**Kick-off: palletizing robot arm with gripper**

Our packing-line customers stack flat, paper-wrapped packs by hand. The wrapping leaks air and tears when pulled, and the packs sag. We need a four-axis palletizing robot arm, with its gripper, to take over. We plan 200 a year.

**Handling**
- Payload 110 kg, gripper included, at 2.4 m reach.
- Swing at least ±150° about the column, at 145°/s.
- Turn the load at least ±270°, at 400°/s, and keep it level everywhere.
- Return to a taught point within 0.5 mm.
- Carry two packs at once and set them down one by one. A pack measures 420 × 360 mm, is 30 to 50 mm thick and weighs up to 20 kg.

**Site**
- The base, with its sockets, fits a pedestal top of 1.2 × 0.8 m and is held by M24 anchors.
- The whole machine weighs at most 1,100 kg, the limit of the customers' fork trucks.
- Lines are hosed down: motors, gears and the arm's electronics to IP67, the gripper's to IP65.
- It connects to our existing cabinet, which has four 400 V servo drives, 24 V, RS-485, CAN and a key switch for releases by hand, and to plant air at 6 bar.
- Some customers will fit their own tools, so the tool face follows ISO 9409-1-125-6-M10.

**Safety**
- If power or air fails, the arm stays put and the packs stay in the gripper.
- After a stop, staff can free each axis by hand at the arm.

**Cost**
- Works cost below €30,000 with gripper, without the cabinet.

Processes and suppliers are open. Please come back with a layout, the loads behind it, and an honest list of what still needs testing.

# The design

## What 110 kg at 2.4 m does to the joints

At full reach the lower arm leans 77° and the wrist is 1.92 m from the shoulder. The flange lies another 220 mm out. Three loads size the arm:

- **Weight:** 110 × 9.81 = 1,080 N at the flange.
- **Swing:** 145°/s is 2.53 rad/s. The payload alone stores ½ × 110 × 2.4² × 2.53² = 2.0 kJ.
- **Throw on a pack:** with the gripper pointing outward a pack is at 2.65 m, so 20 × 2.53² × 2.65 = 340 N.

## Keeping drives off the arm

| Question | Option | Result |
|---|---|---|
| Drive of the upper arm | Motor and reducer at the elbow | 66 kg there adds 0.6 kN m to axis 2, which also carries the payload at 1.92 m: 2.1 kN m |
| | **At the shoulder, with crank and rod** | Axis 2 feels the payload at 0.92 m: 1.0 kN m |
| Level load | Fifth servo at the wrist | Payload needs 110 × 9.81 × 0.22 = 237 N m at rest. A drive like axis 4's gives 240, weighs 12.7 kg and needs a fifth cabinet channel |
| | **Two rods and a triangle** | No motor |
| Lines to the gripper | Slip ring with air passage | Endless turning that nobody asked for |
| | **Loop round the flange's neck** | ±300° |
| Holding packs | Suction | Wrapping leaks |
| | Side clamps | 20 × 9.81 / (2 × 0.7) = 140 N a side through rubber, and the sagging pack hangs by its wrapping |
| | **Fingers below, plate above** | Carries the pack from underneath |

The cost aim also speaks for the rods: they replace a motor, a reducer and a drive.

## Four drives, two of them equal

Axes 2 and 3 face each other in the frame's cheeks and share motor, reducer and cover. Output is motor torque × ratio × 0.85.

| Axis | Motor, N m | Ratio | Rated / peak, N m | Need |
|---|---|---|---|---|
| 1 | 14 / 42 | 142 | 1,690 / 5,080 | Payload inertia 634 kg m²: full speed in 0.32 s at best, longer with the arm's own inertia |
| 2 | 22 / 50 | 185 | 3,450 / 7,800 | About 2,500 to hold arm and load, less 600 from the balancer |
| 3 | 22 / 50 | 185 | 3,450 / 7,800 | 1,110 to hold the payload with the arm level; the 2,340 left for upper arm and wrist would hold 230 kg at the wrist |
| 4 | 5 / 15 | 57 | 240 / 700 | Gripper and packs, an estimated 8.5 kg m²: full speed in 0.25 s at rated torque |

The balancer's spring gives 7.4 N/mm × (145 + 226) mm = 2.75 kN at axis 2's forward end, on a lever of 218 mm.

Axis 1 has a hollow reducer, so the harness rises through its middle, 80 mm clear at the narrowest. Its motor stands beside it and drives through a 32:128 gear pair.

## Rods that see more than the payload

The drive rod works on a 368 mm crank. When the arms are 25° from folded or straight, axis 3's peak torque puts 7,800 / (0.368 × sin 25°) = 50 kN into it. The rod's I-section is then under 25 MPa. Its 35 mm pins reach about 245 MPa in the middle, so they are of tempered 42CrMo4. Fatigue at their sharp step to 45 mm is still to be worked out.

The upper levelling rod has its shortest lever, 105 mm, with the upper arm 20° up: 237 / 0.105 = 2.3 kN from the payload. A 28 × 3 mm tube 1,025 mm long buckles at about 37 kN.

## An elbow without slack

A 0.5 mm return needs joints without play, so elbow and wrist run on preloaded tapered roller bearings. A tie screw clamps the journals on a spacer ground to length. The bearings' thrust pushes the upper arm's two hubs toward each other, and each hub sits in a side wall only 8 mm thick. A cast barrel, 104 mm outside and 84 mm inside, joins the hubs and takes that thrust.

## When the controller fails to stop it

Seven polyurethane blocks end the travel of axes 2 and 3 and of the angle between the arms. The crank's takes 650 J against 620 from axis 3: too thin on estimates, so it needs a larger block. Axis 1 meets a 50 mm steel pin in the base. The pin bends, takes an estimated 3.2 kJ, and is drawn out and renewed.

## Fingers below, rubber above

Each zone has two rakes of six 12 mm fingers. The shanks stand 432 mm apart inside, and the bars are 454 mm long. Above the pack a rubber-faced plate moves from 76 down to 26 mm over the fingers, which covers 30 to 50 mm packs.

- **Grip:** pressed with 820 N, a 20 kg pack is held by 820 × 0.7 + (820 + 196) × 0.25 = 830 N, against 340 N of throw from axis 1. With axis 4 at full speed the same way it is 20 × (2.53² × 2.4 + 9.51² × 0.246) = 750 N. That is too close on assumed friction, so the controller must cap the two speeds together.
- **Fingers:** at the full 965 N of two 32 mm bores, each carries (965 + 196) / 12 = 97 N. At the tip, 190 mm out, that is 109 MPa. 304 yields at about 210, but the welds' fatigue life needs its own sum.
- **Rake cylinder:** a sagging pack turns each rake with 580 N × 38 mm = 22 N m. A 40 mm cylinder at 6 bar holds 31 N m.
- **Rake lock:** the check valve keeps that pressure only for a time, and without it the 22 N m would swing the rake open. So a sprung bolt in each cylinder locks the rod once the rake is shut. It is rated for 800 N, on a lever of 46 mm: 37 N m. Only air to the cylinder's opening side draws it.

Each rake has its own valve, so the zones let go separately.

## Castings at 200 a year

Welded boxes would need many cut plates, jigs and stress relief for every arm. Patterns pay back over 200 sets a year and put iron only where it works, which serves both cost and the 1,100 kg limit.

| Pieces | Material | Process | What it asks of the shape |
|---|---|---|---|
| Base, frame, gear covers, both arms, crank, drive rod, triangle | Ductile iron | Sand casting, milling | Draft, 3 mm stock on seats, core openings |
| Wrist housing | Aluminium A356 | Sand casting | Same; light at the arm's end |
| Pins, journals, gears, tool flange | 42CrMo4 | Turning; gears hobbed | Ground fits |
| Levelling rods, balancer | S355, spring steel, acetal liner | Sawing, milling, turning, welding, coiling | Vented tubes |
| Gripper rails, plates, rake arms | Aluminium 6061 | Sawing, milling or laser, drilling | Flat pieces |
| Rake bars, fingers, press plates | Stainless 304 | Sawing, bending, laser | Finger holes through the bar |
| Hoods | ABS | Injection moulding | 3 mm wall, 1° draft |
| Lids, gaskets | Aluminium 5052, NBR | Laser | Flat outlines |

Motors, reducers, bearings, cylinders, valves, dampers and seals are bought.

## Lines through moving joints

Axis 1 winds a 1.4 m coil in the base: 165 / 1.4 = 118° a metre, for cables rated at 180. The harness then runs inside both arms. A separate dress pack with air and signals plugs in at the upper arm and ends in a 1.16 m loop over the gripper.

## Putting it together, and getting back in

Base, reducer 1 and frame go up first. The lower arm, with the crank in it, enters leaning forward so that the crank's stop peg clears a pad. Shoulder drives, upper arm, drive rod and wrist follow, then harness, levelling rods, balancer and gripper. The centre sleeve's seal is changed from the deck. Gauge-pin holes home each axis.

## Check against the brief

| Target | Verdict |
|---|---|
| 110 kg at 2.4 m | Reach met: 0.26 + 1.92 + 0.22 = 2.4 m. Holding torque met on all axes; fast cycles to be tested |
| ±150° at 145°/s | Met: ±165°, motor at 3,440 of 4,000 rpm |
| ±270° at 400°/s | Met: ±300°, 3,800 rpm; loop life to be tested |
| Level load | Met by the linkage: rods and arms match at 945 and 1,025 mm |
| 0.5 mm return | To be tested |
| Two packs, set down singly | Met: 45 kg gripper (estimate) + 40 kg |
| Base 1.2 × 0.8 m, M24 | Met: 1.04 × 0.72 m with sockets, eight anchor holes |
| 1,100 kg | Met: 970 kg estimated, plus about 5 kg of wiring |
| IP67, gripper IP65 | To be tested |
| Cabinet, air, tool face | Met for lines and tool face: sockets for the drives, 24 V, RS-485, CAN and the key switch's line, 6 bar inlet, six M10 on 125 mm. Whether the drives give 10, 15, 15 and 4 A must be asked |
| Holds without power | Met: the brakes of axes 2 and 3 each hold 25 × 185 = 4.6 kN m, against about 2.5 at most, and the gripper's valves keep their position |
| Holds without air | Met by the sums: a sprung lock holds each shut rake with 37 N m, against 22 from pack and press plate, and two-position valves stay put; to be tested with packs in the gripper |
| Freed by hand | Met with the cabinet on: four brake buttons on the frame, live while its key switch is held; axes 2 and 3 can sink and need a prop, which isn't in the model yet |
| €30,000 | Not costed, so open until the parts list is priced; served by passive levelling, equal shoulder drives, castings and sawn bar |

**Weak spots that stay open**
- Hard acceleration at full load takes axis 2 to an estimated 6 kN m and axis 3 slightly over its rating. Both stay under peak, but motor heating limits the cycle. We must ask for the customers' cycle and work out its mean torque.
- The harness bends tightly at elbow and wrist, to about five cable diameters, where moving cables usually ask for 7.5 to 10. It needs wider bends or cables rated for five, and a flex test.
- Fingertips dip 24 mm as they open, so a pack drops about 36 mm unless the arm rises with them. The release move must include that.
- The fingers swing under a pack from both sides, so the pick-up point needs gaps at 79 mm pitch, and the pallet pattern needs free room beside each pack. The customers have yet to confirm both.
- Packs under about 300 mm across bear nearer the fingertips, and at full pressing force would overcome the rakes' cylinders and load their locks, which can then jam or, with the air gone, give way. Such packs stay barred until the press gets a pressure regulator.
- The hood's mould is spread over only 400 pieces a year.

design.py (build123d, millimetres) builds the pieces and their assembly, and ends with product, the parts list, where each made piece names the folder of its shop programs. Its other words: bodies: what moves as one, the first standing still; joins: how the copies of a body hold; joints: a tree, each at 0 in the pose drawn; stops: copies that meet at the end of a range; loops: pins that close a linkage; couples: gears, screws, belts and cables; springs: their two ends; order: each copy with the way it comes from, and how far; show: about six seconds of the product at work; stands: false if it is held, hung or bolted down; mounted: what a wall, door or bench holds; carries: the load of its use; yearly: how many are made in a year; spec: the ratings, loads, sizes and flows of such a product; drives: what moves each axis; tools: tool points with their payload; unit: two parts of one bought reducer or screw; harnesses: wires and cables with their ends, holds and runs, cut to length; tolerances: datums, sizes and fits that matter, by piece. Part 1 of 4:

FILE: design.py
"""Four-axis palletizing robot, 110 kg at 2.4 m, with a two-zone finger gripper."""
import math
from collections import namedtuple

from build123d import *


X, Y, Z = Vector(1, 0, 0), Vector(0, 1, 0), Vector(0, 0, 1)
FOUR = (1, 2, 3, 4)
SIDES = (-1, 1)  # the side of the levelling rods, the side of the balancer
PITCH = {3: 0.5, 4: 0.7, 5: 0.8, 6: 1, 8: 1.25, 10: 1.5, 12: 1.75, 16: 2, 18: 1.5, 20: 2.5}  # ISO 261 coarse, and M18 fine for the oil plugs
HEAD = {3: (5.5, 2.5), 4: (7, 3), 5: (8.5, 4), 6: (10, 5), 8: (13, 6), 10: (16, 8), 12: (18, 10), 16: (24, 14)}  # ISO 4762: head, key
BUTTON = {5: (9.5, 2.75, 3), 6: (10.5, 3.3, 4), 8: (14, 4.4, 5), 10: (17.5, 5.5, 6)}  # ISO 7380: head, height, key
COUNTERSUNK = {10: (22.4, 6)}  # ISO 10642: head, key
STOCK, DRAFT, LEAD_IN = 3, 1.5, 0.8
PRESS, TIGHT, SNUG, SLIP, EASY = 0.04, 0.02, 0.02, 0.04, 0.2  # ground pins in their holes, bearing rings pressed and pushed on, pilots, milled seats of large pilots
GASKET, SQUEEZED = 1.5, 1.2  # sheet rubber, free and fitted
DRILLED = 26  # turned pieces are drilled up to this diameter, and bored beyond it

# A hole: its mouth, the way out of it, and whether it is drilled (through), blind, reamed, tapped (blind) or tapped through.
Drilling = namedtuple("Drilling", "at out d depth kind", defaults=["drill"])
# A bored seat with a lead-in, the diameter of the boss that is faced round it, and whether it is open at its far end.
Seat = namedtuple("Seat", "at out d depth boss through", defaults=[0, False])
# A turned piece: (diameter, length) from z = 0 upward, outside and inside, its holes, which outside steps are ground, and the (drop, length) of a taper at its top.
Turned = namedtuple("Turned", "outside inside holes ground nose", defaults=[(), (), (), ()])
Motor = namedtuple("Motor", "side corner length rotor pilot shaft reach bolts screw glands key centre")
Clamp = namedtuple("Clamp", "bore height span")
Damper = namedtuple("Damper", "long wide high span")


def eye(x, y, r):
    """A circle that an outline wraps; the other nodes of an outline are corners (x, y, radius)."""
    return x, y, 0, r


def facing(at, out):
    out = Vector(out)
    return Location(Plane(at, x_dir=X if abs(out.Z) > 0.999 else Z.cross(out), z_dir=out))


def spot(place, *at):
    return (place * Pos(*at)).position


def way(place, *along):
    return spot(place, *along) - place.position


def polar(r, angle):
    return r * math.cos(math.radians(angle)), r * math.sin(math.radians(angle))


def circle(d, count, first=0):
    return [polar(d / 2, first + 360 * k / count) for k in range(count)]


def corners(x, y):
    return [(x, y), (-x, y), (-x, -y), (x, -y)]


def oblong(x0, y0, x1, y1, r):
    return [(x0, y0, r), (x1, y0, r), (x1, y1, r), (x0, y1, r)]


def oval(x0, y0, x1, y1, width):
    return [eye(x0, y0, width / 2), eye(x1, y1, width / 2)]


def pattern(at, out, points, *hole):
    return [Drilling(spot(facing(at, out), u, v), Vector(out), *hole) for u, v in points]


def housing(bearing):
    return bearing[1] - TIGHT, bearing[2]


def pin_holes(at, out, wall):
    """The reamed seat of a pivot pin, and the hole of the screw that draws it in from behind."""
    return [Drilling(at, out, PIVOT_BEARING[0], PIN_SEAT + 1, "ream"), Drilling(at - out * wall, -out, 11, wall - PIN_SEAT)]


def clamp_place(at, out, along):
    return Location(Plane(at, x_dir=along, z_dir=out))


def clamp_holes(place, clamp, depth=12, kind="tap"):
    return [Drilling(spot(place, 0, s * clamp.span / 2), way(place, Z), 6, depth, kind) for s in SIDES]


def stop_place(angle, radius, y, back=0, sense=1):
    """A face that stands back from the radius at an angle about a joint, and looks anticlockwise (1) or clockwise (-1)."""
    u, v = polar(1, angle)
    out = Vector(-v, 0, u) * sense
    return clamp_place(Vector(u * radius, y, v * radius) - out * back, out, (u, 0, v))


def damper_holes(damper, *places):
    return [Drilling(spot(p, s * damper.span / 2, 0), way(p, Z), 6, 14, "tap") for p in places for s in SIDES]


def damper_foot(damper, margin=0):
    return oblong(-damper.long / 2 - margin, -damper.wide / 2 - margin, damper.long / 2 + margin, damper.wide / 2 + margin, 5)


def swung(nodes, angle):
    return [(*tuple(Vector(x, z).rotate(Axis.Z, angle))[:2], *more) for x, z, *more in nodes]


def hub_seats(x, bearing):
    """Both hubs of a pivot of the upper arm: each takes a tapered bearing and, before it, a seal."""
    return [Seat(Vector(x, s * HUB_FACE, 0), Y * s, bearing[1] - TIGHT, bearing[2] + SEAL_ROOM) for s in SIDES]


# Axes and links
SHOULDER_OUT, SHOULDER_UP = 260, 742.5
LOWER_ARM, UPPER_ARM, CRANK_ARM = 945, 1025, 368
FLANGE_OUT, FLANGE_DOWN = 220, 251.5
REAR_PIN, FRONT_PIN = Vector(-310, 0, 133), Vector(260, 0, 206)  # corners of the triangle, from the elbow
BALANCER_PIN = Vector(0, 0, 220)  # from axis 2
AXIS_2, AXIS_3, AXIS_4 = -0.5, 3, 7.5
RANGE_2, RANGE_3, RANGE_ELBOW = (-40, 85), (-20, 120), 65
SHOULDER = Vector(SHOULDER_OUT, 0, SHOULDER_UP)
LOWER, CRANK = Pos(SHOULDER) * Rot(0, AXIS_2, 0), Pos(SHOULDER) * Rot(0, AXIS_3, 0)
ELBOW, CRANK_PIN = spot(LOWER, 0, 0, LOWER_ARM), spot(CRANK, -CRANK_ARM, 0, 0)
UPPER, ROD = Pos(ELBOW) * Rot(0, AXIS_3, 0), Pos(CRANK_PIN) * Rot(0, AXIS_2, 0)
WRIST, TAIL_PIN = spot(UPPER, UPPER_ARM, 0, 0), spot(UPPER, -CRANK_ARM, 0, 0)
FLANGE = WRIST + Vector(FLANGE_OUT, 0, -FLANGE_DOWN)
TOOL = Pos(FLANGE) * Rot(0, 0, AXIS_4)

# Bearings: bore, outside, width
SUPPORT_BEARING, ELBOW_BEARING, TRIANGLE_BEARING = (100, 150, 24), (60, 95, 23), (40, 68, 19)
WRIST_BEARING, ROD_BEARING, PIVOT_BEARING = (30, 55, 17), (35, 72, 28), (25, 52, 23)
PIN_SEAT, END_WASHER = 27, (10.5, 40, 4)
PIN_SINK = (15, 2)  # room for a countersunk head: the screw behind the wrist's post lies flush, so that the upper arm passes it
SEAL, SEAL_ROOM, GREASE_GAP = 7, 8, 4  # radial seals: their width, their share of the seat, and the gap that the nipple feeds
ELBOW_SEALS, WRIST_SEALS, TRIANGLE_SEAL = ((70, 95), (60, 80)), ((38, 55), (30, 47)), (50, 68)  # outer and inner

# End stops of axes 2 and 3. Crushed to half its height, polyurethane takes 4.2 J a cm3: 1130 J in a large block, 950 J in a low one and 400 J in a small one.
# The crank's peg has a short way to stop in: its small block is of a harder grade, and takes 650 J in 16.5 mm.
# At rated load and speed axis 2 brings 640 J, and 1020 J with gravity at the front; axis 3 brings 620 J
LARGE_DAMPER, LOW_DAMPER, SMALL_DAMPER, DAMPER_FOOT = Damper(90, 46, 65, 40), Damper(90, 46, 55, 40), Damper(70, 34, 40, 40), 4
OVERRUN, STOP_IN, STOP_LANE = 1.5, 144, 160  # degrees from the end of a range to its damper; the blocks lie round the reducers, along the cheeks
SHORT_OVERRUN = 0.5  # where the upper arm nears the wrist's motor, and the crank the lower arm
STOP_OUT, PEG_OUT = STOP_IN + LARGE_DAMPER.long, STOP_IN + SMALL_DAMPER.long
LUG_ANGLE, HORN_ANGLE, LUG_HALF, PEG_ANGLE, PEG_HALF = 52, 14.5, 15, 260, 13  # the lower arm's near lug and far horn, and the crank's peg

# An axis is homed with a gauge pin through a reamed hole in each of its links: axis 1 at 0, axis 2 at -25, axis 3 at 30 and axis 4 at 90 degrees
GAUGE, GAUGE_1, GAUGE_2, HOME_2, GAUGE_3, HOME_3, GAUGE_4 = 8, Vector(-108, -215), Vector(42, 0, 190), -25, 182, 30, 94

# Motors, and clamps for the cables
MAIN_MOTOR = Motor(side=132, corner=35, length=250, rotor=76, pilot=110, shaft=28, reach=51, bolts=55, screw=10, glands=((25, 15), (20, -16)), key=(8, 4, 3), centre=(10, 22))  # DIN 332 centre hole
TURN_MOTOR = MAIN_MOTOR._replace(length=194)
WRIST_MOTOR = Motor(side=100, corner=27, length=160, rotor=58, pilot=80, shaft=19, reach=40, bolts=41, screw=6, glands=((16, 14), (20, -11)), key=(6, 3.5, 2.5), centre=(6, 16))
MOTOR_FLANGE, MOTOR_BOX, LID, LID_WASHER = 14, 36, 6, 0.6
STACK_FROM, STACK_SHORT = 30, 84  # the laminations' distances from a motor's ends: 18 to 21 kPa in the air gap at rated torque
POWER_CABLE, SIGNAL_CABLE = 11.9, 7.8
FEEDS = [(1, 4, POWER_CABLE, 10), (2, 4, POWER_CABLE, 15), (3, 4, POWER_CABLE, 15), (4, 1, SIGNAL_CABLE, 4)]  # motor, mm2, diameter, amps
TRUNK_CLAMP, ARM_CLAMP, TRAY_CLAMP, MOTOR_CLAMP, WRIST_CLAMP = Clamp(31, 50, 46), Clamp(19, 20, 34), Clamp(20, 20, 34), Clamp(24, 36, 38), Clamp(16, 16, 30)
CONDUIT_CLAMP, CONDUIT_POST, LOOP_CLAMP = Clamp(38, 24, 50), Clamp(38, 56, 50), Clamp(23, 56, 38)
HANGER_SPAN, HANGER_HIGH, CLAMP_SEAT = 30, 55, 20
HANGER_TAPS = pattern(Vector(), -Z, [(0, s * HANGER_SPAN / 2) for s in SIDES], 6, 14, "tap")
COUPLER_HALF, COUPLER_PLUG, COUPLER_AIR = 21, 26, 46

# Base
BASE_FRONT, BASE_REAR, BASE_HALF, BASE_TOP, BASE_WALL, FOOT_HIGH = 387, -620, 360, 235, 20, 42
SOLE_UP, FOOT_D, FEET = 3, 116, corners(278, 258)
BASE_DRUM = [(0, SOLE_UP, 0), (345, SOLE_UP, 0), (335, 170, 30), (170, 195, 30), (150, 230, 0), (0, 230, 0)]
BASE_ROOM = [(0, -20, 0), (323, -20, 0), (313, 148, 18), (160, 173, 20), (125, 195, 10), (0, 195, 0)]
BASE_SOLE = [(BASE_FRONT, -255, 40), (BASE_FRONT, 255, 40), (282, BASE_HALF, 40), (-282, BASE_HALF, 40),
             (-BASE_FRONT, 255, 40), (-BASE_FRONT, -255, 40), (-282, -BASE_HALF, 40), (282, -BASE_HALF, 40)]
TUNNEL_HALF, TUNNEL_HIGH = 150, 190
FLOOR_BOLTS = pattern((0, 0, FOOT_HIGH - 2), Z, corners(305, 234) + corners(254, 285), 28, FOOT_HIGH - 2)  # M24 anchors
FLOOR_SLEEVES = pattern((0, 0, FOOT_HIGH - 2), Z, [(348, 185), (-348, -185)], 25, FOOT_HIGH - 2 - SOLE_UP, "ream")
FLOOR_SPOTS = [Drilling(h.at + Z * 2, Z, 46, 2) for h in FLOOR_BOLTS + FLOOR_SLEEVES]
BASE_SEATS = [Seat(Z * BASE_TOP, Z, 150, 6, 270), Seat(Z * (BASE_TOP - 6), Z, 100, 24)]
BASE_SCREWS = pattern(Z * BASE_TOP, Z, circle(200, 12), 16, 40, "through")
PANEL_AT = Vector(BASE_REAR, 0, 98)
PANEL, PANEL_WINDOW, PANEL_THICK = oblong(-138, -78, 138, 78, 12), oblong(-112, -54, 112, 54, 12), 5
PANEL_POINTS = corners(126, 66) + [(0, 66), (0, -66)]
PANEL_SCREWS = pattern(PANEL_AT, -X, PANEL_POINTS, 6, 14, "tap")
POWER_AT, SIGNAL_AT, CUSTOMER_AT, AIR_AT, EARTH_AT = (0, 24), (-44, -28), (0, -28), (44, -28), (90, 24)
POWER_WINDOW, POWER_POINTS = oblong(-41, 6, 41, 42, 3), [(u, v + POWER_AT[1]) for u, v in corners(51.5, 16)]  # housing size 16B
FEED_X, SCREEN_BACK = [19 * (k - 2.5) for k in FOUR], 66  # where each motor cable leaves the socket, and how far behind it its screen is clamped
BASE_CLAMP = clamp_place((-150, 0, 98), -X, -Y)  # its screws face the window
STOP_AT = Vector(0, 228, 225)
STOP_SEAT, STOP_SCREW_DOWN, STOP_SCREW_OUT = Seat(STOP_AT, Z, 50, 90, 96), 26, 51
STOP_SCREW = Drilling(STOP_AT + Vector(0, STOP_SCREW_OUT, -STOP_SCREW_DOWN), Y, 11, STOP_SCREW_OUT - STOP_SEAT.d / 2 + 2)
STOP_DRAIN = Drilling(STOP_AT - Vector(0, 18, STOP_SEAT.depth), Z, 10, 12)
BASE_GAUGE = Drilling(GAUGE_1 + Z * 200, Z, GAUGE, 16, "ream")
DRAIN_ANGLE, DRAIN_OUT, DRAIN_IN, DRAIN_UP = 165, 178, 59, 212
DRAIN_WAY = Vector(*polar(1, DRAIN_ANGLE))
DRAIN_HOLES = [Drilling(DRAIN_WAY * DRAIN_OUT + Z * DRAIN_UP, DRAIN_WAY, 18, 16, "tap"), Drilling(DRAIN_WAY * DRAIN_OUT + Z * DRAIN_UP, DRAIN_WAY, 12, DRAIN_OUT - DRAIN_IN, "blind"),
               Drilling(DRAIN_WAY * DRAIN_IN + BASE_SEATS[1].at, Z, 10, 26, "blind")]
# A pan on seven ribs shuts the base from below and carries the trunk's coil; water leaves by the gap round it
PAN_UP, PAN_THICK, PAN_HALF = 10, 1.5, TUNNEL_HALF - BASE_WALL - 4
BASE_PAN = [(BASE_REAR + 28, -PAN_HALF, 20), (-291, -PAN_HALF, 6), *(eye(*polar(4, angle), 314) for angle in (-90, 0, 90)), (-291, PAN_HALF, 6), (BASE_REAR + 28, PAN_HALF, 20)]
PAN_RIBS = [*(Rot(0, 0, angle) * Pos(303, 0, PAN_UP) for angle in range(-120, 121, 60)), *(Pos(-540, 117 * s, PAN_UP) * Rot(0, 0, 90 * s) for s in SIDES)]
PAN_TAPS = [Drilling(rib.position, -Z, 6, 14, "tap") for rib in PAN_RIBS]
PAN_POINTS = [(h.at.X, h.at.Y) for h in PAN_TAPS]
BASE_HOLES = [*FLOOR_BOLTS, *FLOOR_SLEEVES, *BASE_SCREWS, *PANEL_SCREWS, *PAN_TAPS, BASE_GAUGE, STOP_SCREW, STOP_DRAIN, *clamp_holes(BASE_CLAMP, TRUNK_CLAMP)]

# Axis 1
RING_D, RING_BOTTOM, RING_LUGS, RING_SEAT = 436, 358, 22, 384
DECK_BOTTOM, DECK_TOP, DECK_CROWN, DECK_SIDE = 432, 473, 485, 240
# The input gears run at up to 11.5 m/s, with 360 MPa on their flanks (630 at peak). They are of tempered steel, and no quench follows the finishing hob
MODULE, PINION_TEETH, GEAR_TEETH, GEAR_WIDE, GEAR_UP, BACKLASH = 2, 32, 128, 20, 436, 0.1
MOTOR_1_ANGLE = 112.5
MOTOR_1_AT = Vector(*polar(MODULE * (PINION_TEETH + GEAR_TEETH) / 2, MOTOR_1_ANGLE), 488)
RATIO_1, RATIO_SHOULDER, RATIO_4 = 35.6, 185, 57  # of the reducers
RING_SCREWS = pattern(Z * RING_SEAT, -Z, circle(360, 16, 11.25), 12, 21, "tap")
GEAR_POINTS = circle(134, 6)
GEAR_TAPS = pattern(Z * GEAR_UP, Z, GEAR_POINTS, 8, 13, "tap")
TURN_BEARINGS_AT, SHOULDER_BEARINGS_AT, CASE_SEALS_AT = (262, 356), (-76, -20), (-10, 16)
# The sleeve's seal goes in from the deck once the frame is down, over a 20 degree taper on to a ground and chromed track
SLEEVE_SEAL, SLEEVE_FROM, SLEEVE_TO = (100, 120, 12), BASE_TOP - 30, 498
SLEEVE_SEAT, SLEEVE_BORE = Seat(Z * (DECK_CROWN + 3), Z, *SLEEVE_SEAL[1:], 138), Seat(Z * 460, -Z, 108, 19, 0, True)
CABLE_SLEEVE = Turned([(100 + 2 * PRESS, 26), (SLEEVE_SEAL[0], SLEEVE_TO - SLEEVE_FROM - 26)], [(90, SLEEVE_TO - SLEEVE_FROM)], ground=[0, 1], nose=(3, 8))
# The stop pin yields at 70 kN, takes an overrun at full speed and reach (3.2 kJ) in 45 mm of bending, and is then renewed:
# with axis 1 at -90 degrees and its screw out, it is drawn straight up by the thread in its head
STOP_LONG, STOP_HEAD = 280, 64
STOP_PIN = Turned([(STOP_SEAT.d - EASY / 2, STOP_LONG - STOP_HEAD), (45, STOP_HEAD)], (),
                  [Drilling(Z * STOP_LONG, Z, 12, 20, "tap"), Drilling(Vector(0, STOP_SEAT.d / 2, STOP_SEAT.depth - STOP_SCREW_DOWN), Y, 10, 16, "tap")])
STOP_FLAT = STOP_AT.Y - RING_D / 2 - 3  # the whole pin clears the ring, and its head lies 18 mm within the frame's lug
BASE_SEALS, OUTPUT_SEALS = (160, 228), (160, 212)  # O-rings inside and outside the output screws
FILL_HOLE = Drilling(Vector(*polar(150, 200), DECK_CROWN), Z, 18, 25, "through")
TURN_SEAL_AT, WRIST_SEAL_AT = 394, 16
PINION = Turned([(MODULE * (PINION_TEETH + 2), GEAR_WIDE), (46, 26)], [(MAIN_MOTOR.shaft, 46)])
CENTRE_GEAR = Turned([(MODULE * (GEAR_TEETH + 2), GEAR_WIDE)], [(116, 10), (220, 10)], pattern(Z * 10, Z, GEAR_POINTS, 9, 10))

# Turning frame; the cheeks' outlines are measured from axis 2
CHEEK_IN, CHEEK_OUT, CHEEK_SEAT, ANCHOR_FACE, BALANCER_FACE = 162, 222, 224, 275, 158
NEAR_CHEEK = [(-222, -306, 20), (86, -314, 24), eye(0, 0, 197), eye(REAR_PIN.X, REAR_PIN.Z, 48), (-224, -85, 120)]
FAR_CHEEK = [(-222, -306, 20), (86, -314, 24), eye(0, 0, 183), (-190, -120, 80), (-222, -170, 60)]
CHEEK_POCKET = [(-205, 15, 12), (-160, 165, 12), (-285, 150, 20)]
CHEEK_BLEND, NUMBER_PAD = [(-252, -275, 0), (-212, -275, 0), (-212, -234, 0), (-221, -234, 0), (-222, -264, 25), (-252, -266, 0)], oblong(-189, -259, -88, -218, 5)
CABLE_WINDOW = oval(-42, -210, -4, -210, 42)
CABLE_RECESS = oblong(-58, -249, 12, -205, 14)  # lets the cables pass under the crank's peg
DECK_REAR = -RING_D / 2 - 1
DECK = [(171, -DECK_SIDE, 16), (171, 216, 16), (78, 216, 12), (68, DECK_SIDE, 10), (-130, DECK_SIDE, 24), (DECK_REAR, 100, 150), (DECK_REAR, -100, 150), (-116, -DECK_SIDE, 24)]
GEAR_ROOM = [(0, 406, 0), (163, 406, 0), (163, 419, 0), (186, 422, 0), (192, 428, 0), (192, 452, 0), (184, 460, 0), (0, 460, 0)]
REDUCER_PILOT, COVER_D, COVER_SCREWS_D, OUTPUT_FACE = 284, 340, 312, 125
COVER_POINTS, OUTPUT_POINTS = circle(COVER_SCREWS_D, 16, 11.25), circle(190, 16, 11.25)
PLUG_POINTS, DRAIN_POINT = [polar(126, 87), polar(126, 149)], polar(126, 270)
CASE_FLANGE, COVER_HUB, COVER_RIM, COVER_DOME, COVER_HIGH = 12, 5, 12, 24, 28
COVER_RIBS = [oval(-136, 27, -97, 27, 6), oval(99, 49, 138, 49, 6)]
COVER_SEATS = [Seat(Vector(), -Z, REDUCER_PILOT + EASY / 2, 8), Seat(Z * COVER_HIGH, Z, MAIN_MOTOR.pilot, COVER_HIGH - COVER_HUB, 180, True)]
COVER_HOLES = [*pattern(Z * COVER_RIM, Z, COVER_POINTS, 13.5, COVER_RIM),
               *pattern(Z * COVER_HIGH, Z, corners(MAIN_MOTOR.bolts, MAIN_MOTOR.bolts), 10, 14, "tap"),
               *pattern(Z * (COVER_DOME - 2), Z, [*PLUG_POINTS, DRAIN_POINT], 18, COVER_DOME - 10, "through")]
COVER_SPOTS = [*pattern(Z * COVER_DOME, Z, COVER_POINTS, 24, COVER_DOME - COVER_RIM), *pattern(Z * COVER_DOME, Z, [*PLUG_POINTS, DRAIN_POINT], 28, 2)]
BAY_AT, BAY_DEEP = Vector(200, CHEEK_SEAT + 2, 512), 38  # the bay of the measurement board
BAY, BAY_COVER, BAY_COVER_THICK = oblong(-102, -43, 102, 43, 8), oblong(-122, -56, 122, 56, 14), 6
BAY_POINTS, BOARD_POINTS = corners(112, 44) + [(0, 49.5), (0, -49.5)], corners(88, 31) + corners(30, 31)
BAY_SCREWS, BOARD_TAPS = pattern(BAY_AT, Y, BAY_POINTS, 5, 11, "tap"), pattern(BAY_AT - Y * BAY_DEEP, Y, BOARD_POINTS, 4, 9, "tap")
BOARD_LONG, BOARD_WIDE, BOARD_THICK, STANDOFF = 192, 76, 1.6, 12
CELL_POINTS, CELL_LUG = [(47 * s, -16.5) for s in SIDES], (23.2, -6)
SOCKET_PLATE, SOCKET_PLATE_THICK = oblong(-BOARD_LONG / 2, -BOARD_WIDE / 2, BOARD_LONG / 2, BOARD_WIDE / 2, 8), 3
BUTTON_POINTS, SOCKET_POINTS, BAY_PASSAGE = [(32 * (k - 2.5), 0) for k in FOUR], [(32 * k, 0) for k in range(-2, 3)], oval(-64, 0, 64, 0, 40)
BUTTON_D, BUTTON_HIGH, BUTTON_BODY, BUTTON_HOLE = 10, 27, 12, 14  # the body sits flat on the board, and the plunger has 2 mm all round in the cover
GUARD, GUARD_POINTS = oval(-64, 0, 64, 0, 28), [(u, 0) for u in (-68, -32, 32, 68)]
REAR_STOP, FRONT_STOP, PEG_STOP = HORN_ANGLE - RANGE_2[0] + OVERRUN, LUG_ANGLE - RANGE_2[1] - OVERRUN, PEG_ANGLE - RANGE_3[1] - SHORT_OVERRUN
LUG_BACK, PEG_BACK = LUG_HALF + LARGE_DAMPER.high, PEG_HALF + SMALL_DAMPER.high
LUG_DAMPERS = [Pos(SHOULDER) * stop_place(angle, (STOP_IN + STOP_OUT) / 2, s * (LARGE_DAMPER.wide / 2 - STOP_LANE), LUG_BACK, s) for s, angle in zip(SIDES, (REAR_STOP, FRONT_STOP))]
PEG_DAMPER = Pos(SHOULDER) * stop_place(PEG_STOP, (STOP_IN + PEG_OUT) / 2, SMALL_DAMPER.wide / 2 - STOP_LANE, PEG_BACK)
DECK_DAMPER = Pos(98, -73, DECK_CROWN) * Rot(0, 0, -24)
REAR_PAD = swung(oblong(STOP_IN, LUG_BACK, STOP_OUT, LUG_BACK + 14, 3), REAR_STOP)
FRONT_PAD = swung([(STOP_IN, -LUG_BACK - 6, 2), (STOP_OUT - 26, -LUG_BACK - 44, 12), (STOP_OUT, -LUG_BACK - 6, 3), (STOP_OUT, -LUG_BACK, 2), (STOP_IN, -LUG_BACK, 2)], FRONT_STOP)
PEG_PAD = swung([(STOP_IN, -PEG_BACK - 24, 2), (STOP_IN + 32, -PEG_BACK - 40, 8), (PEG_OUT - 14, -PEG_BACK - 40, 8), (PEG_OUT, -PEG_BACK - 24, 3), (PEG_OUT, -PEG_BACK, 2), (STOP_IN, -PEG_BACK, 2)], PEG_STOP)
LUG_FOOT = [(*polar(r, angle), edge) for r, angle, edge in ((149, 135, 4), (149, 120, 100), (149, 105, 100), (149, 90, 4), (181, 83, 4), (181, 100, 20), (196, 118, 40), (181, 135, 4))]
BALANCER_LUG = [*((*polar(147, angle), edge) for angle, edge in ((137, 8), (121, 100), (105, 100), (89, 8))), *swung([(STOP_IN + 2, LUG_BACK + 2, 8), (STOP_OUT - 2, LUG_BACK + 2, 8)], REAR_STOP),
                (40, 252, 20), eye(BALANCER_PIN.X, BALANCER_PIN.Z, 30), (*polar(184, 137), 8)]  # carries the rear stop too
FRAME_GAUGES = [Drilling(GAUGE_1 + Z * DECK_TOP, Z, GAUGE, DECK_TOP - DECK_BOTTOM, "ream"), Drilling(SHOULDER + GAUGE_2.rotate(Axis.Y, HOME_2) + Y * (BALANCER_FACE - 3), Y, GAUGE, 35, "ream"),
                Drilling(SHOULDER + stop_place(PEG_ANGLE - HOME_3, GAUGE_3, -CHEEK_SEAT).position, -Y, GAUGE, CHEEK_SEAT - CHEEK_IN, "ream")]
# A fork pocket is screwed to each side of the deck, and the robot is lifted folded, with axis 2 at -40 and axis 3 at 25 degrees
FORK_LIFT_POINTS = [(-74, 0), (74, 0)]
FORK_LIFT_TAPS = [h for s, x in zip(SIDES, (25, -30)) for h in pattern((x, s * DECK_SIDE, 449), Y * s, FORK_LIFT_POINTS, 20, 26, "tap")]
FORK_LIFT_SINKS = [Drilling(h.at, h.out, 25, 1, "blind") for h in FORK_LIFT_TAPS]
FRAME_SEATS = [*(Seat(SHOULDER + Y * s * CHEEK_SEAT, Y * s, REDUCER_PILOT + EASY, 30, 342, True) for s in SIDES),
               Seat(Z * RING_BOTTOM, -Z, 396, RING_SEAT - RING_BOTTOM), Seat(Z * RING_SEAT, -Z, 320 + EASY, 22, 0, True),
               SLEEVE_SEAT, Seat(MOTOR_1_AT, Z, MAIN_MOTOR.pilot, 6)]
FRAME_PINS, FRAME_PIN_SCREWS = zip(pin_holes(SHOULDER + REAR_PIN - Y * ANCHOR_FACE, -Y, ANCHOR_FACE - CHEEK_IN), pin_holes(SHOULDER + BALANCER_PIN + Y * BALANCER_FACE, Y, 38))
FRAME_TRUNK_CLAMP, FRAME_ARM_CLAMP = clamp_place((100, 0, DECK_CROWN), Z, X), clamp_place((240, 20, 515), Z, X)
FRAME_MOTOR_CLAMP, FRAME_TRAY_CLAMP = clamp_place((160, CHEEK_IN, 598), -Y, X), clamp_place((236, -70, 480), Z, -Y)
FRAME_HOLES = [*RING_SCREWS, *FRAME_PINS, *FRAME_PIN_SCREWS, *BAY_SCREWS, *BOARD_TAPS, *FRAME_GAUGES, *FORK_LIFT_TAPS, FILL_HOLE,
               *(h for s in SIDES for h in pattern(SHOULDER + Y * s * CHEEK_SEAT, Y * s, COVER_POINTS, 12, 25, "tap")),
               *pattern(MOTOR_1_AT, Z, corners(MAIN_MOTOR.bolts, MAIN_MOTOR.bolts), 10, 14, "tap"),
               Drilling(SHOULDER + Vector(-200, -232, -140), -Y, 12, 20, "tap"),
               *(Drilling(Vector(u, v, 376), Vector(u, v).normalized(), 10, 9, "tap") for u, v in circle(RING_D, RING_LUGS, -90)[1:]),  # for movable stops
               *damper_holes(LARGE_DAMPER, *LUG_DAMPERS, DECK_DAMPER), *damper_holes(SMALL_DAMPER, PEG_DAMPER), *clamp_holes(FRAME_TRUNK_CLAMP, TRUNK_CLAMP), *clamp_holes(FRAME_MOTOR_CLAMP, MOTOR_CLAMP),
               *clamp_holes(FRAME_ARM_CLAMP, ARM_CLAMP), *clamp_holes(FRAME_TRAY_CLAMP, TRAY_CLAMP)]

# Lower arm, from axis 2
LOWER_HALF, LOWER_WALL, FORK_GAP, FORK_FACE, SUPPORT_SIDE, SUPPORT_FACE = 110, 15, 69, 115, 79, 82
LOWER_OUTLINE = [eye(0, 0, 130), (152, 70, 200), (148, 400, 900), (86, 820, 600), eye(0, LOWER_ARM, 56), (-10, 830, 200), (-8, 146, 60)]
LOWER_ROOM = [eye(0, 0, 115), (137, 71, 185), (133, 399, 885), (78, 770, 24), (5, 790, 24), (7, 137, 70)]
LOWER_FORK = [(-90, 815, 0), (20, 815, 30), (130, 775, 0), (130, 1020, 0), (-90, 1020, 0)]
LOWER_MOUTH = [(-150, -150, 0), (190, -150, 0), (190, 135, 0), (60, 120, 0), (-30, 117, 0), (-50, 150, 0), (-150, 150, 0)]
LOWER_WINDOW, LOWER_REAR_WINDOWS = oval(62, 510, 52, 650, 64), [oval(0, 670, 0, 720, 60), oval(0, 400, 0, 460, 50)]
# The support bearing's outer ring floats along its seat. Reducer 3 has play in its cheek: it centres itself on the crank, and is then screwed fast.
SUPPORT_FLOAT = 2
LOWER_SEATS = [Seat(Y * OUTPUT_FACE, Y, 100, 30, 240, True), Seat(-Y * SUPPORT_FACE, -Y, SUPPORT_BEARING[1] + SLIP, SUPPORT_BEARING[2] + SUPPORT_FLOAT, 180),
               *(Seat(Vector(0, s * FORK_FACE, LOWER_ARM), Y * s, 70, FORK_FACE - FORK_GAP, 94, True) for s in SIDES)]
LOWER_CLAMP, LOWER_HANGER = clamp_place((-16, 0, 790), -X, Z), clamp_place((62, LOWER_HALF - LOWER_WALL, 460), -Y, Z)
TAIL_STOP, TAIL_RADIUS, TAIL_BACK = 180 + RANGE_ELBOW + OVERRUN, 140, SMALL_DAMPER.high - 22  # where the upper arm's tail meets the lower arm
TAIL_DAMPERS = [Pos(0, 0, LOWER_ARM) * stop_place(TAIL_STOP, TAIL_RADIUS, 45 * s, TAIL_BACK, -1) for s in SIDES]
TAIL_WEDGE = [(4, -200, 0), (4, -96, 4), *swung([(TAIL_RADIUS + s * (SMALL_DAMPER.long / 2 + 3), TAIL_BACK, 3) for s in SIDES], TAIL_STOP), (-4, -200, 0)]
STOP_FINGER = oblong(STOP_IN, -LUG_HALF - 1, STOP_OUT, LUG_HALF + 1, 6)
LUG_WEB = swung([(STOP_IN - 2, -52, 8), (204, -19, 8), (204, 36, 8), (STOP_IN - 2, 36, 8)], LUG_ANGLE)
HORN_WEB, HORN_FROM = swung([(100, -62, 8), (STOP_OUT - 8, 1 - LUG_HALF, 6), (STOP_OUT - 8, LUG_HALF - 1, 6), (114, LUG_HALF - 1, 6)], HORN_ANGLE), 84
SYNC_AT, SYNC_PLATE, SYNC_POINTS, SYNC_THICK = Vector(10, -LOWER_HALF - 2, 226), oblong(-24, -12, 24, 12, 3), [(-11, 0), (11, 0)], 3
SYNC_TAPS = pattern(SYNC_AT, -Y, SYNC_POINTS, 5, 11, "tap")
LOWER_HOLES = [*pattern(Y * OUTPUT_FACE, Y, OUTPUT_POINTS, 12, 30, "through"), *clamp_holes(LOWER_CLAMP, ARM_CLAMP), *damper_holes(SMALL_DAMPER, *TAIL_DAMPERS), *SYNC_TAPS,
               Drilling(GAUGE_2 + Y * LOWER_HALF, Y, GAUGE, LOWER_WALL, "ream"),
               *(Drilling(spot(LOWER_HANGER, 0, s * HANGER_SPAN / 2, -LOWER_WALL), Y, 6.6, LOWER_WALL) for s in SIDES)]

# Crank, from axis 2, and drive rod, from the crank pin
EAR_GAP, EAR_FACE, ROD_EYE, ROD_HALF = 30, 66, 52, 26
CRANK_OUTLINE = [eye(0, 0, 128), (-150, 45, 80), (-295, 28, 60), eye(-CRANK_ARM, 0, 55), (-170, -138, 200)]
CRANK_PLAN = [(140, -122, 0), (140, -86, 0), (-145, -86, 40), (-270, -EAR_GAP, 60), (-440, -EAR_GAP, 0), (-440, -63, 0), (-290, -63, 90), (-155, -122, 70)]
CRANK_FORK = [(-142, -50, 20), (-142, 34, 20), (-295, 26, 60), eye(-CRANK_ARM, 0, 54)]
CRANK_GAP = [(-440, -70, 0), (-306, -70, 0), (-306, -24, 15), (-130, 35, 0), (-130, 90, 0), (-440, 90, 0)]
FOLD_DAMPER = stop_place(90 + RANGE_ELBOW + SHORT_OVERRUN, 290, -56, LOW_DAMPER.high + 6, -1)  # meets the lower arm's back
CRANK_HEEL = Rot(0, OVERRUN - RANGE_3[0], 0) * Pos(-SHOULDER) * DECK_DAMPER * Pos(0, 0, LARGE_DAMPER.high)  # meets the whole face of the block on the deck
PEG_WEB = swung([(90, -90, 8), (PEG_OUT, -22, 10), (PEG_OUT, PEG_HALF + 3, 8), (90, PEG_HALF + 3, 8)], PEG_ANGLE)
PEG = swung(oblong(STOP_IN + 1, -PEG_HALF - 0.5, PEG_OUT - 1, PEG_HALF + 0.5, 5), PEG_ANGLE)
PEG_TOP = stop_place(PEG_ANGLE, (STOP_IN + PEG_OUT) / 2, 4 - CHEEK_IN).position
LOCK_RADIUS, TAIL_LOCK_ANGLE = 29, 150
CRANK_SEATS = [Seat(-Y * OUTPUT_FACE, -Y, 100, 8, 240), *(Seat(Vector(-CRANK_ARM, s * EAR_FACE, 0), Y * s, 45, EAR_FACE - EAR_GAP, 78, True) for s in SIDES)]
CRANK_BORE = Seat(CRANK_SEATS[0].at + Y * CRANK_SEATS[0].depth, -Y, 64, 62, 0, True)  # datum of pilot and journal
PIN_LOCK = Drilling(Vector(-CRANK_ARM - LOCK_RADIUS, -EAR_FACE, 0), -Y, 6, 14, "tap")
CRANK_HOLES = [*pattern(-Y * OUTPUT_FACE, -Y, OUTPUT_POINTS, 12, 25, "tap"), PIN_LOCK, *damper_holes(LOW_DAMPER, FOLD_DAMPER),
               Drilling(stop_place(PEG_ANGLE, GAUGE_3, PEG_TOP.Y).position, -Y, GAUGE, 16, "ream")]
ROD_OUTLINE = [eye(0, 0, ROD_EYE), (36, 62, 50), (36, LOWER_ARM - 62, 50), eye(0, LOWER_ARM, ROD_EYE), (-36, LOWER_ARM - 62, 50), (-36, 62, 50)]
ROD_FLUTE = oval(0, 105, 0, LOWER_ARM - 105, 42)
ROD_SEATS = [Seat(Vector(0, -ROD_HALF, z), -Y, ROD_BEARING[1] - TIGHT, ROD_HALF + ROD_BEARING[2] / 2, 88) for z in (0, LOWER_ARM)]
ROD_PIN = Turned([(ROD_BEARING[0], 52.5), (45 - SLIP, 52), (72, 5)], (),
                 [Drilling(Vector(), -Z, 12, 24, "tap"), Drilling(Z * 109.5, Z, 16, 20, "tap"), Drilling(Vector(-LOCK_RADIUS, 0, 109.5), Z, 6.6, 5)], ground=[0, 1])
ROD_SLEEVE = Turned([(45 - SLIP, 52)], [(ROD_BEARING[0] + SLIP, 26.5), (13.5, 13.5), (20, 12)], ground=[0])
ROD_RING = Turned([(ROD_BEARING[1] + PRESS, 12)], [(64, 3), (46, 9)], ground=[0])  # shuts the bearing in

# Upper arm, from the elbow
UPPER_HALF, UPPER_WALL, HUB_FACE = 63, 8, 66
TAIL_GAP = [(-440, -70, 0), (-280, -70, 0), (-280, 10, 0), (-298, 22, 0), (-298, 130, 0), (-440, 130, 0)]  # its bevel clears the drive rod while the fold damper is crushed
UPPER_OUTLINE = [eye(-CRANK_ARM, 0, 53), (-296, 20, 40), (-60, 22, 600), (300, 64, 900), eye(UPPER_ARM, 0, 41), (335, 186, 1000), (50, 200, 800), (-232, 126, 400)]
UPPER_ROOM = [(-282, 29, 14), (-60, 31, 600), (300, 73, 900), eye(UPPER_ARM, 0, 32), (334, 177, 990), (51, 191, 790), (-229, 117, 200), (-282, 88, 14)]
# A barrel joins the elbow's hubs and takes the thrust of their tapered bearings. The harness comes in behind it, and the arm drains in front of it
BRIDGE_D, BRIDGE_BORE, BRIDGE_BLEND, BRIDGE_HALF = 104, 84, 6, HUB_FACE - ELBOW_BEARING[2] - SEAL_ROOM - GREASE_GAP - SEAL
BRIDGE = [(BRIDGE_BORE / 2, -BRIDGE_HALF, 0), (BRIDGE_D / 2 + BRIDGE_BLEND, -BRIDGE_HALF, 0), (BRIDGE_D / 2, BRIDGE_BLEND - BRIDGE_HALF, BRIDGE_BLEND),
          (BRIDGE_D / 2, BRIDGE_HALF - BRIDGE_BLEND, BRIDGE_BLEND), (BRIDGE_D / 2 + BRIDGE_BLEND, BRIDGE_HALF, 0), (BRIDGE_BORE / 2, BRIDGE_HALF, 0)]
UPPER_WINDOW = oval(342, 120, 468, 101, 44)
UPPER_FAR_WINDOWS = [oval(50, 122, 190, 126, 52), oval(470, 98, 520, 90, 52), oval(680, 61, 740, 50, 52)]
UPPER_LUG, UPPER_BOSSES = [(-272, 98, 6), (-165, 130, 6), (-223, 158, 8)], [(-77, 104), (-26, 104), (324, 119), (321, 81), (800, 52), (794, 14)]
UPPER_SEATS = [*(s._replace(boss=118) for s in hub_seats(0, ELBOW_BEARING)), *(s._replace(boss=72) for s in hub_seats(UPPER_ARM, WRIST_BEARING)),
               *(Seat(Vector(-CRANK_ARM, s * EAR_FACE, 0), Y * s, 45, EAR_FACE - EAR_GAP, 78, True) for s in SIDES)]
SEAL_SEATS = [Seat(s.at - s.out * s.depth, s.out, seals[1][1], GREASE_GAP + SEAL, 0, True) for s, seals in zip(UPPER_SEATS, [ELBOW_SEALS] * 2 + [WRIST_SEALS] * 2)]
UPPER_NIPPLES = [Drilling(s.at - s.out * GREASE_GAP / 2 + out * r, out, 6, 8, "tap") for s, (out, r) in zip(SEAL_SEATS, [((X - Z).normalized(), 60)] * 2 + [(X, 40)] * 2)]
GREASE_WAYS = [Drilling(h.at, h.out, 3, 22) for h in UPPER_NIPPLES]
TAIL_END = Pos(-CRANK_ARM, 0, 0) * Rot(0, TAIL_LOCK_ANGLE, 0)
UPPER_HANGERS = [clamp_place((x, UPPER_WALL - UPPER_HALF, z), Y, X) for x, z in ((280, 126), (856, 29))]
SIDE_POSTS = [clamp_place((x, 70, z), Y, X.rotate(Axis.Y, -a)) for x, z, a in ((-190, 80, -20), (950, 13, 12))]
TOP_POST = Pos(580, 0, 141) * Rot(0, 12, 0)
UPPER_POSTS = [SIDE_POSTS[0], TOP_POST, SIDE_POSTS[1]]
UPPER_COUPLER = clamp_place((120, UPPER_HALF - UPPER_WALL, 164), -Y, Z)  # behind the first hand hole
HANGER_HOLES = [Drilling(spot(p, 0, s * HANGER_SPAN / 2, -wall), way(p, -Z), 6.6, wall) for p, wall in zip([*UPPER_HANGERS, UPPER_COUPLER], (UPPER_WALL, UPPER_WALL + 2, UPPER_WALL)) for s in SIDES]
UPPER_HOLES = [PIN_LOCK._replace(at=spot(TAIL_END, -LOCK_RADIUS, -EAR_FACE)), *HANGER_HOLES, *UPPER_NIPPLES, *(Drilling(Vector(x, UPPER_HALF + 5, z), Y, 8, 13, "through") for x, z in UPPER_BOSSES),
               *(h for p, wall in zip(UPPER_POSTS, (15, 17, 15)) for h in clamp_holes(p, CONDUIT_POST, wall, "through"))]
JOURNAL_IN, ELBOW_SPACER, SPACER_SEAT = 23, (18, 30), 10  # the tie screw clamps the journals on a spacer, which lies in their recesses and is ground to set the bearings
SETTING = 0.5  # air under the far flange, so that the spacer decides
# The journals are pressed into the fork alone. They slide, greased, into the inner rings, which the tie screw then clamps against their shoulders
JOURNAL_SEAT = ELBOW_BEARING[0] - SNUG
# A puller draws the near journal by its nut's thread, and the far one is then pressed out from within
NEAR_JOURNAL = Turned([(JOURNAL_SEAT, 35), (70 + PRESS, 57), (92, 8), (50, 10), (40 + TIGHT, 93), (35, 20)], [(30.3, SPACER_SEAT), (17.5, 89), (26, 124)], ground=[0, 1, 3, 4])
FAR_JOURNAL = Turned([(JOURNAL_SEAT, 35), (70 + PRESS, 57 + SETTING), (92, 8 - SETTING), (56, 35), (30, 10.5), (25 - SNUG, 22.5)], [(30.3, SPACER_SEAT), (0, 158)],
                     [Drilling(Z * SPACER_SEAT, -Z, 16, 32, "tap"), Drilling(Z * 168, Z, 10, 20, "tap")], ground=[0, 1, 5])

# Triangle, from the elbow
TRIANGLE_IN, TRIANGLE_OUT, FRONT_FACE = 125, 250, 141
TRIANGLE_OUTLINE = [eye(0, 8, 34), eye(FRONT_PIN.X, FRONT_PIN.Z, 31), (205, 216, 60), (-255, 162, 200), eye(REAR_PIN.X, REAR_PIN.Z, 31)]
TRIANGLE_PLAN = [(-360, -272, 0), (-105, -272, 120), (62, -188, 120), (310, -188, 0), (310, -146, 0), (52, -146, 120), (-115, -230, 120), (-360, -230, 0)]
TRIANGLE_POCKETS, POCKET_SLOPE = [([(-282, 146, 7), (-134, 64, 10), (-134, 162, 10)], 272, 230), ([(238, 203, 7), (90, 186, 10), (90, 70, 10)], 188, 146)], 5.5  # deepest at their tips
TRIANGLE_SLOT = oblong(-44, 126, 14, 154, 10)
TRIANGLE_SEATS = [Seat(-Y * TRIANGLE_IN, Y, TRIANGLE_BEARING[1] - TIGHT, TRIANGLE_BEARING[2] + SEAL_ROOM, 90), Seat(-Y * TRIANGLE_OUT, -Y, TRIANGLE_BEARING[1] - TIGHT, 42, 90)]
TRIANGLE_WAIST = Seat(TRIANGLE_SEATS[1].at + Y * TRIANGLE_SEATS[1].depth, -Y, 60, TRIANGLE_OUT - TRIANGLE_IN - sum(s.depth for s in TRIANGLE_SEATS), 0, True)  # datum of both seats
TRIANGLE_NIPPLE = Drilling(Vector(0, -170, -45), -Z, 6, 17, "through")

TRIANGLE_PINS, TRIANGLE_PIN_SCREWS = zip(pin_holes(REAR_PIN - Y * ANCHOR_FACE, -Y, 45), pin_holes(FRONT_PIN - Y * FRONT_FACE, Y, 47))
TRIANGLE_HOLES = [*TRIANGLE_PINS, *TRIANGLE_PIN_SCREWS, TRIANGLE_NIPPLE, Drilling(Vector(-43, -244, 40), -Y, 10, 14, "blind")]
ELBOW_CAP = Turned([(TRIANGLE_BEARING[1] + 0.06, 8), (84, 5)], [(60, 9), (0, 4)])

# Levelling rods and their pivots
PIVOT_STAND, EYE_R, EYE_WIDE, EYE_NECK, EYE_SOCKET, TUBE_D, TUBE_WALL = 22, 34, 36, 60, 12, 28, 3
EYE_OUTLINE = [eye(0, 0, EYE_R), (34, -18, 12), (EYE_NECK, -18, 0), (EYE_NECK, 18, 0), (34, 18, 12)]
EYE_EDGE = 3
EYE_SEATS = [Seat(Z * EYE_WIDE / 2, Z, PIVOT_BEARING[1] - TIGHT, (EYE_WIDE + PIVOT_BEARING[2]) / 2), Seat(-Z * EYE_WIDE / 2, -Z, 46.5, (EYE_WIDE - PIVOT_BEARING[2]) / 2)]  # the lip lies between bearing and cap
TUBE_START = EYE_NECK - EYE_SOCKET
TUBE_VENT = Drilling(Vector(0, TUBE_D / 2, 36), Y, 4, TUBE_D)  # lets the air out in welding
PIVOT_PIN = Turned([(25 + PRESS, PIN_SEAT), (30, 10.5), (25 - SNUG, 22.5)], [PIN_SINK, (0, PIN_SEAT + 33 - PIN_SINK[1])],
                   [Drilling(Z * PIN_SINK[1], -Z, 10, 20, "tap"), Drilling(Z * (PIN_SEAT + 33), Z, 10, 20, "tap")], ground=[0, 2])
PIVOT_CAP = Turned([(30, 7.5), (50, 5)], [(11, 12.5)])

# Spring balancer, measured down from the elbow
BARREL_D, BARREL_WALL, BARREL_SEAT, BARREL_FROM, BARREL_TO = 121, 3, 116, 68, 556
HEAD_SPIGOT, END_SPIGOT, END_NOSE, SPRING_PILOT, END_PILOT = 8, 18, 30, 84, 15
BARREL_SEATS = [Seat(Vector(), -Z, BARREL_SEAT, HEAD_SPIGOT + 1), Seat(Z * (BARREL_TO - BARREL_FROM), Z, BARREL_SEAT, END_SPIGOT + 1)]
PISTON_AT, PISTON_RIM, PISTON_HIGH, SPRING_D, SPRING_WIRE, SPRING_COILS, SPRING_PRELOAD = 81, 8, 30, 107, 10, 15, 145  # 7.4 N/mm: 1.1 kN upright and 2.8 kN at full reach
SPRING_FITTED = BARREL_TO - END_SPIGOT - PISTON_AT - PISTON_RIM
# The spring stands on a pilot at each end; it and its seat run in a greased acetal liner, and touch no steel.
# The liner is pressed on a step of the head, and has room to grow at its other end
LINER_D, LINER_BORE, LINER_SEAT, LINER_STEP, LINER_GAP = 114, 110, 111, 5, 2
LINER_FROM = BARREL_FROM + HEAD_SPIGOT - LINER_STEP
LINER_LONG = BARREL_TO - END_SPIGOT - LINER_GAP - LINER_FROM
LINER_SEATS = [Seat(Vector(), -Z, LINER_SEAT, LINER_STEP + 1), Seat(Z * LINER_LONG, Z, LINER_SEAT, LINER_STEP + 1)]  # either end fits
BARREL_SCREW_AT = BARREL_TO - END_SPIGOT / 2
# Rod, end cap, spring and seat are closed in a press, and the pinned collar then keeps the spring captive, so that off the robot the barrel's screws carry nothing.
# The two jack screws push the seat on until the eyes match their pins, for fitting and for taking off, and are backed out to run
JACK_POINTS, COLLAR_GAP, COLLAR_D, COLLAR_LONG = circle(84, 2), 3, 48, 14
COLLAR_AT = BARREL_TO + END_NOSE + COLLAR_GAP
ROD_COLLAR = Turned([(COLLAR_D, COLLAR_LONG)], [(TUBE_D + EASY / 2, COLLAR_LONG)], [Drilling(Vector(COLLAR_D / 2, 0, COLLAR_LONG / 2), X, 6, COLLAR_D)])
HEAD_FACE, HEAD_THICK = EYE_SOCKET - 1, BARREL_FROM - EYE_NECK + HEAD_SPIGOT
JACK_TAPS, HEAD_NIPPLE = pattern(Z * HEAD_FACE, -Z, JACK_POINTS, 10, HEAD_THICK, "through"), Drilling(Vector(0, -49, HEAD_FACE), -Z, 6, HEAD_THICK, "through")
BALANCER_HEAD = Turned([(TUBE_D - 0.2, HEAD_FACE), (BARREL_D, BARREL_FROM - EYE_NECK), (BARREL_SEAT - 0.1, HEAD_SPIGOT - LINER_STEP), (LINER_SEAT + 0.2, LINER_STEP)],
                       (), [*JACK_TAPS, HEAD_NIPPLE])  # the eye is fillet-welded to its face
BALANCER_END = Turned([(SPRING_PILOT, END_PILOT), (BARREL_SEAT - 0.1, END_SPIGOT), (BARREL_D, 6), (56, END_NOSE - 6)], [(32, END_PILOT + END_SPIGOT + END_NOSE - SEAL), (38, SEAL)],
                      [Drilling(Vector(u, v, END_PILOT + END_SPIGOT / 2), Vector(u, v).normalized(), 8, 17, "tap") for u, v in circle(BARREL_SEAT, 6)])
PISTON = Turned([(LINER_BORE - 0.6, PISTON_RIM), (SPRING_PILOT, PISTON_HIGH - PISTON_RIM)], [(26, 17), (17.5, PISTON_HIGH - 17)])
PISTON_ROD_LONG = LOWER_ARM - BALANCER_PIN.Z - TUBE_START - PISTON_AT - PISTON_HIGH
PISTON_ROD_HOLES = [Drilling(Vector(), -Z, 16, 36, "tap"), Drilling(Vector(TUBE_D / 2, 0, COLLAR_AT + COLLAR_LONG / 2 - PISTON_AT - PISTON_HIGH), X, 6, TUBE_D)]
BARREL_HOLES = [Drilling(Vector(u, v, BARREL_SCREW_AT - BARREL_FROM), Vector(u, v).normalized(), 8.4, BARREL_WALL + 1) for u, v in circle(BARREL_D, 6)]

# Wrist, from its pivot
WRIST_GAP, WRIST_SIDE, WRIST_FACE, POT_D, POT_TOP, POT_FACE = 69, 95, 97, 176, -66, -125
WRIST_POST = [eye(0, 0, 43), (100, -110, 60), (232, -110, 14), (254, 14, 400), eye(FRONT_PIN.X, FRONT_PIN.Z, 37), (88, -4, 22)]
WRIST_EAR = [eye(0, 0, 43), (100, -110, 60), (225, -110, 14), (225, -70, 14), (120, -52, 80)]
WRIST_RECESS = [(128, -86, 14), (200, -92, 10), (254, 122, 10), (205, 142, 10), (98, -26, 20)]
WRIST_WEB = [(58, -72, 9), (98, -114, 20), (180, -114, 9), (180, -78, 9), (110, -78, 20), (78, -50, 9)]
POT_AT = Vector(FLANGE_OUT, 0, POT_FACE)
POT_POINTS, FLANGE_POINTS = circle(156, 12, 15), circle(60, 6)
FLANGE_TAPS = pattern(-Z * 30, -Z, FLANGE_POINTS, 10, 18, "tap")
WRIST_SEATS = [*(Seat(Y * s * WRIST_FACE, Y * s, 38, WRIST_FACE - WRIST_GAP, 66, True) for s in SIDES), Seat(POT_AT, -Z, 140, 20, 172, True)]
WRIST_PIN = Drilling(FRONT_PIN - Y * WRIST_FACE, -Y, 25, WRIST_FACE - WRIST_GAP, "ream")
MAST_POINTS, MAST_THICK, MAST_LEAN = [(0, -14), (0, 14)], 5, 17
MAST_FOOT = Pos(FLANGE_OUT + 96, 0, -92) * Rot(0, MAST_LEAN, 0) * clamp_place(Vector(), X, Z)
MAST = [(-14, -96, 6), (356, -130, 6), (356, -58, 6), (60, -30, 20), (14, 26, 6), (-14, 26, 6)]
MAST_CLAMPS = [Pos(340, -95, MAST_THICK), Pos(0, -62, MAST_THICK)]
MAST_TAPS = [h for p in MAST_CLAMPS for h in clamp_holes(p, CONDUIT_CLAMP, MAST_THICK, "through")]
WEB_CLAMP = clamp_place((72, 0, -92), (-1, 0, -1), (1, 0, -1))
WRIST_HOLES = [WRIST_PIN, *pattern(POT_AT, -Z, POT_POINTS, 8, 19, "tap")]
WRIST_JIG_HOLES = [*(Drilling(spot(MAST_FOOT, *p), way(MAST_FOOT, Z), 6, 13, "tap") for p in MAST_POINTS), *clamp_holes(WEB_CLAMP, WRIST_CLAMP),
                   Drilling(Vector(FLANGE_OUT - GAUGE_4, 0, -114), -Z, GAUGE, 36, "ream")]
WRIST_JOURNAL_IN, WRIST_SPACER = 29, (12, 20)  # set as the elbow is
STUB_SEAT = WRIST_BEARING[0] - SNUG  # slides into its inner ring
NEAR_STUB = Turned([(STUB_SEAT, 29), (38 + PRESS, 39), (56, 6)], [(20.5, SPACER_SEAT), (0, 64)], [Drilling(Z * SPACER_SEAT, -Z, 10, 24, "tap")], ground=[0, 1])
FAR_STUB = Turned([(STUB_SEAT, 29), (38 + PRESS, 39 + SETTING), (56, 6 - SETTING)], [(20.5, SPACER_SEAT), (11, 33), (17.5, 23), (28, 8)],
                  [Drilling(Z * 66, Z, 20, 16, "through")], ground=[0, 1])  # tapped for a puller
STUB_CAP = Turned([(28.07, 8), (50, 3)])
ADAPTER = Turned([(172, 10), (140 - EASY, 57)], [(126, 30), (90, 23), (WRIST_MOTOR.pilot, 14)],
                 [*pattern(Vector(), -Z, POT_POINTS, 9, 10), *pattern(Z * 67, Z, corners(WRIST_MOTOR.bolts, WRIST_MOTOR.bolts), 6, 14, "tap")])
TOOL_POINTS, TOOL_DOWEL = circle(125, 6), polar(62.5, 30)  # ISO 9409-1-125-6-M10
FLANGE_SPIGOT, FLANGE_DOWEL = 40 - EASY / 2, polar(30, 30)  # centre and clock the flange on its reducer
TOOL_FLANGE = Turned([(160, 16), (100, 70.5), (FLANGE_SPIGOT, 4)], [(80, 66.5), (20, 24)],
                     [*pattern(Vector(), -Z, TOOL_POINTS, 10, 16, "through"), Drilling(Vector(*TOOL_DOWEL), -Z, 10, 16, "ream"),
                      *pattern(Z * 86.5, Z, FLANGE_POINTS, 11, 20), Drilling(Vector(*FLANGE_DOWEL, 86.5), Z, 6, 9, "ream")])

# Gripper, from the flange; each zone takes a flat pack of up to 470 x 400 x 55 and 25 kg
ZONE_PITCH, PLATE_THICK, RAIL_Y, RAIL_WIDE, RAIL_HIGH, RAIL_LONG = 492, 16, 85, 40, 25, 820
RAIL_UNDER = -PLATE_THICK - RAIL_HIGH
TOOL_PLATE, TOOL_PLATE_POINTS = oblong(-95, -105, 95, 105, 12), corners(58, RAIL_Y)
TOOL_PLATE_HOLES = [*pattern(Vector(), Z, TOOL_POINTS, 11, PLATE_THICK), Drilling(Vector(*TOOL_DOWEL), Z, 10, 10, "ream"),
                    *pattern(Vector(), Z, TOOL_PLATE_POINTS, 9, PLATE_THICK), Drilling(Y * GAUGE_4, Z, GAUGE, PLATE_THICK, "ream")]
CROSS_X, CROSS_THICK, SHAFT_Y, SHAFT_Z, SHAFT_D, SHAFT_LONG = 150, 15, 128, -115, 20, 484
CYLINDER_PIVOT, CYLINDER_X = (80, -132), 118.5
CYLINDER_SLEEVE = Turned([(26, 4), (16, 31)], [(10.5, 35)])  # its screw clamps it on the cross plate
CROSS_OUTLINE = [(105, RAIL_UNDER, 0), (-105, RAIL_UNDER, 0), eye(-SHAFT_Y, SHAFT_Z, 22), (-90, -148, 20), (90, -148, 20), eye(SHAFT_Y, SHAFT_Z, 22)]
CROSS_WINDOW = oval(-52, -67, 52, -67, 30)
PRESS_POINTS = [(u, v) for u in (-23, 23) for v in (-93, -115)]
CROSS_HOLES = [*pattern(Z * CROSS_THICK, Z, [(s * SHAFT_Y, SHAFT_Z) for s in SIDES], 23, CROSS_THICK, "ream"),
               *pattern(Z * CROSS_THICK, Z, [CYLINDER_PIVOT], 10, CROSS_THICK, "through"), *pattern(Z * CROSS_THICK, Z, PRESS_POINTS, 6, CROSS_THICK, "through")]
CROSS_JIG_HOLES = [Drilling(Vector(s * RAIL_Y, RAIL_UNDER, CROSS_THICK / 2), Y, 8, 20, "tap") for s in SIDES]
HOOD_SCREW_X, BOX_SCREW_X, BOX_SCREW_DOWN = (-25, 60), (-85, 20), 7.5
RAIL_CLAMP = clamp_place(X * 360, Z, -Y)
RAIL_CROSS_X = [z * ZONE_PITCH / 2 + s * CROSS_X for z in SIDES for s in SIDES]
RAIL_HOLES = [*pattern(Vector(), Z, [(x, 0) for x in RAIL_CROSS_X], 15, 9), *pattern(-Z * 9, Z, [(x, 0) for x in RAIL_CROSS_X], 9, RAIL_HIGH - 9),
              *pattern(Vector(), Z, [(x, 0) for x, _ in TOOL_PLATE_POINTS[:2]], 8, RAIL_HIGH, "through"), Drilling(Vector(), Z, 6, RAIL_HIGH, "through"),
              *pattern(Vector(), Z, [(z * ZONE_PITCH / 2 + x, 0) for z in SIDES for x in HOOD_SCREW_X], 5, 12, "tap"), *clamp_holes(RAIL_CLAMP, LOOP_CLAMP)]
RAIL_JIG_HOLES = [Drilling(Vector(x, -RAIL_WIDE / 2, -BOX_SCREW_DOWN), -Y, 6, 14, "tap") for x in BOX_SCREW_X]
ARM_THICK, BAR_OUT, BAR_DOWN, BAR_WIDE, BAR_HIGH = 15, 94, 109, 25, 20
BAR_LONG = SHAFT_LONG - 2 * ARM_THICK
RAKE_ARM = [eye(0, 0, 22), (-80, 22, 60), (-118, -48, 120), (-BAR_OUT - 18, -123, 10), (18 - BAR_OUT, -123, 10), (-79, -56, 70), (-54, -20, 30)]
RAKE_ARM_SLOTS = [oval(-34, 3, -68, -6, 12), oval(-84, -24, -96, -50, 12), oval(-97, -70, -96, -86, 12)]
BAR_SCREW_POINTS, BAR_PIN_POINTS = [(-BAR_OUT + s * 6.5, -BAR_DOWN) for s in SIDES], [(-BAR_OUT, s * 6 - BAR_DOWN) for s in SIDES]  # the pins take the comb's moment
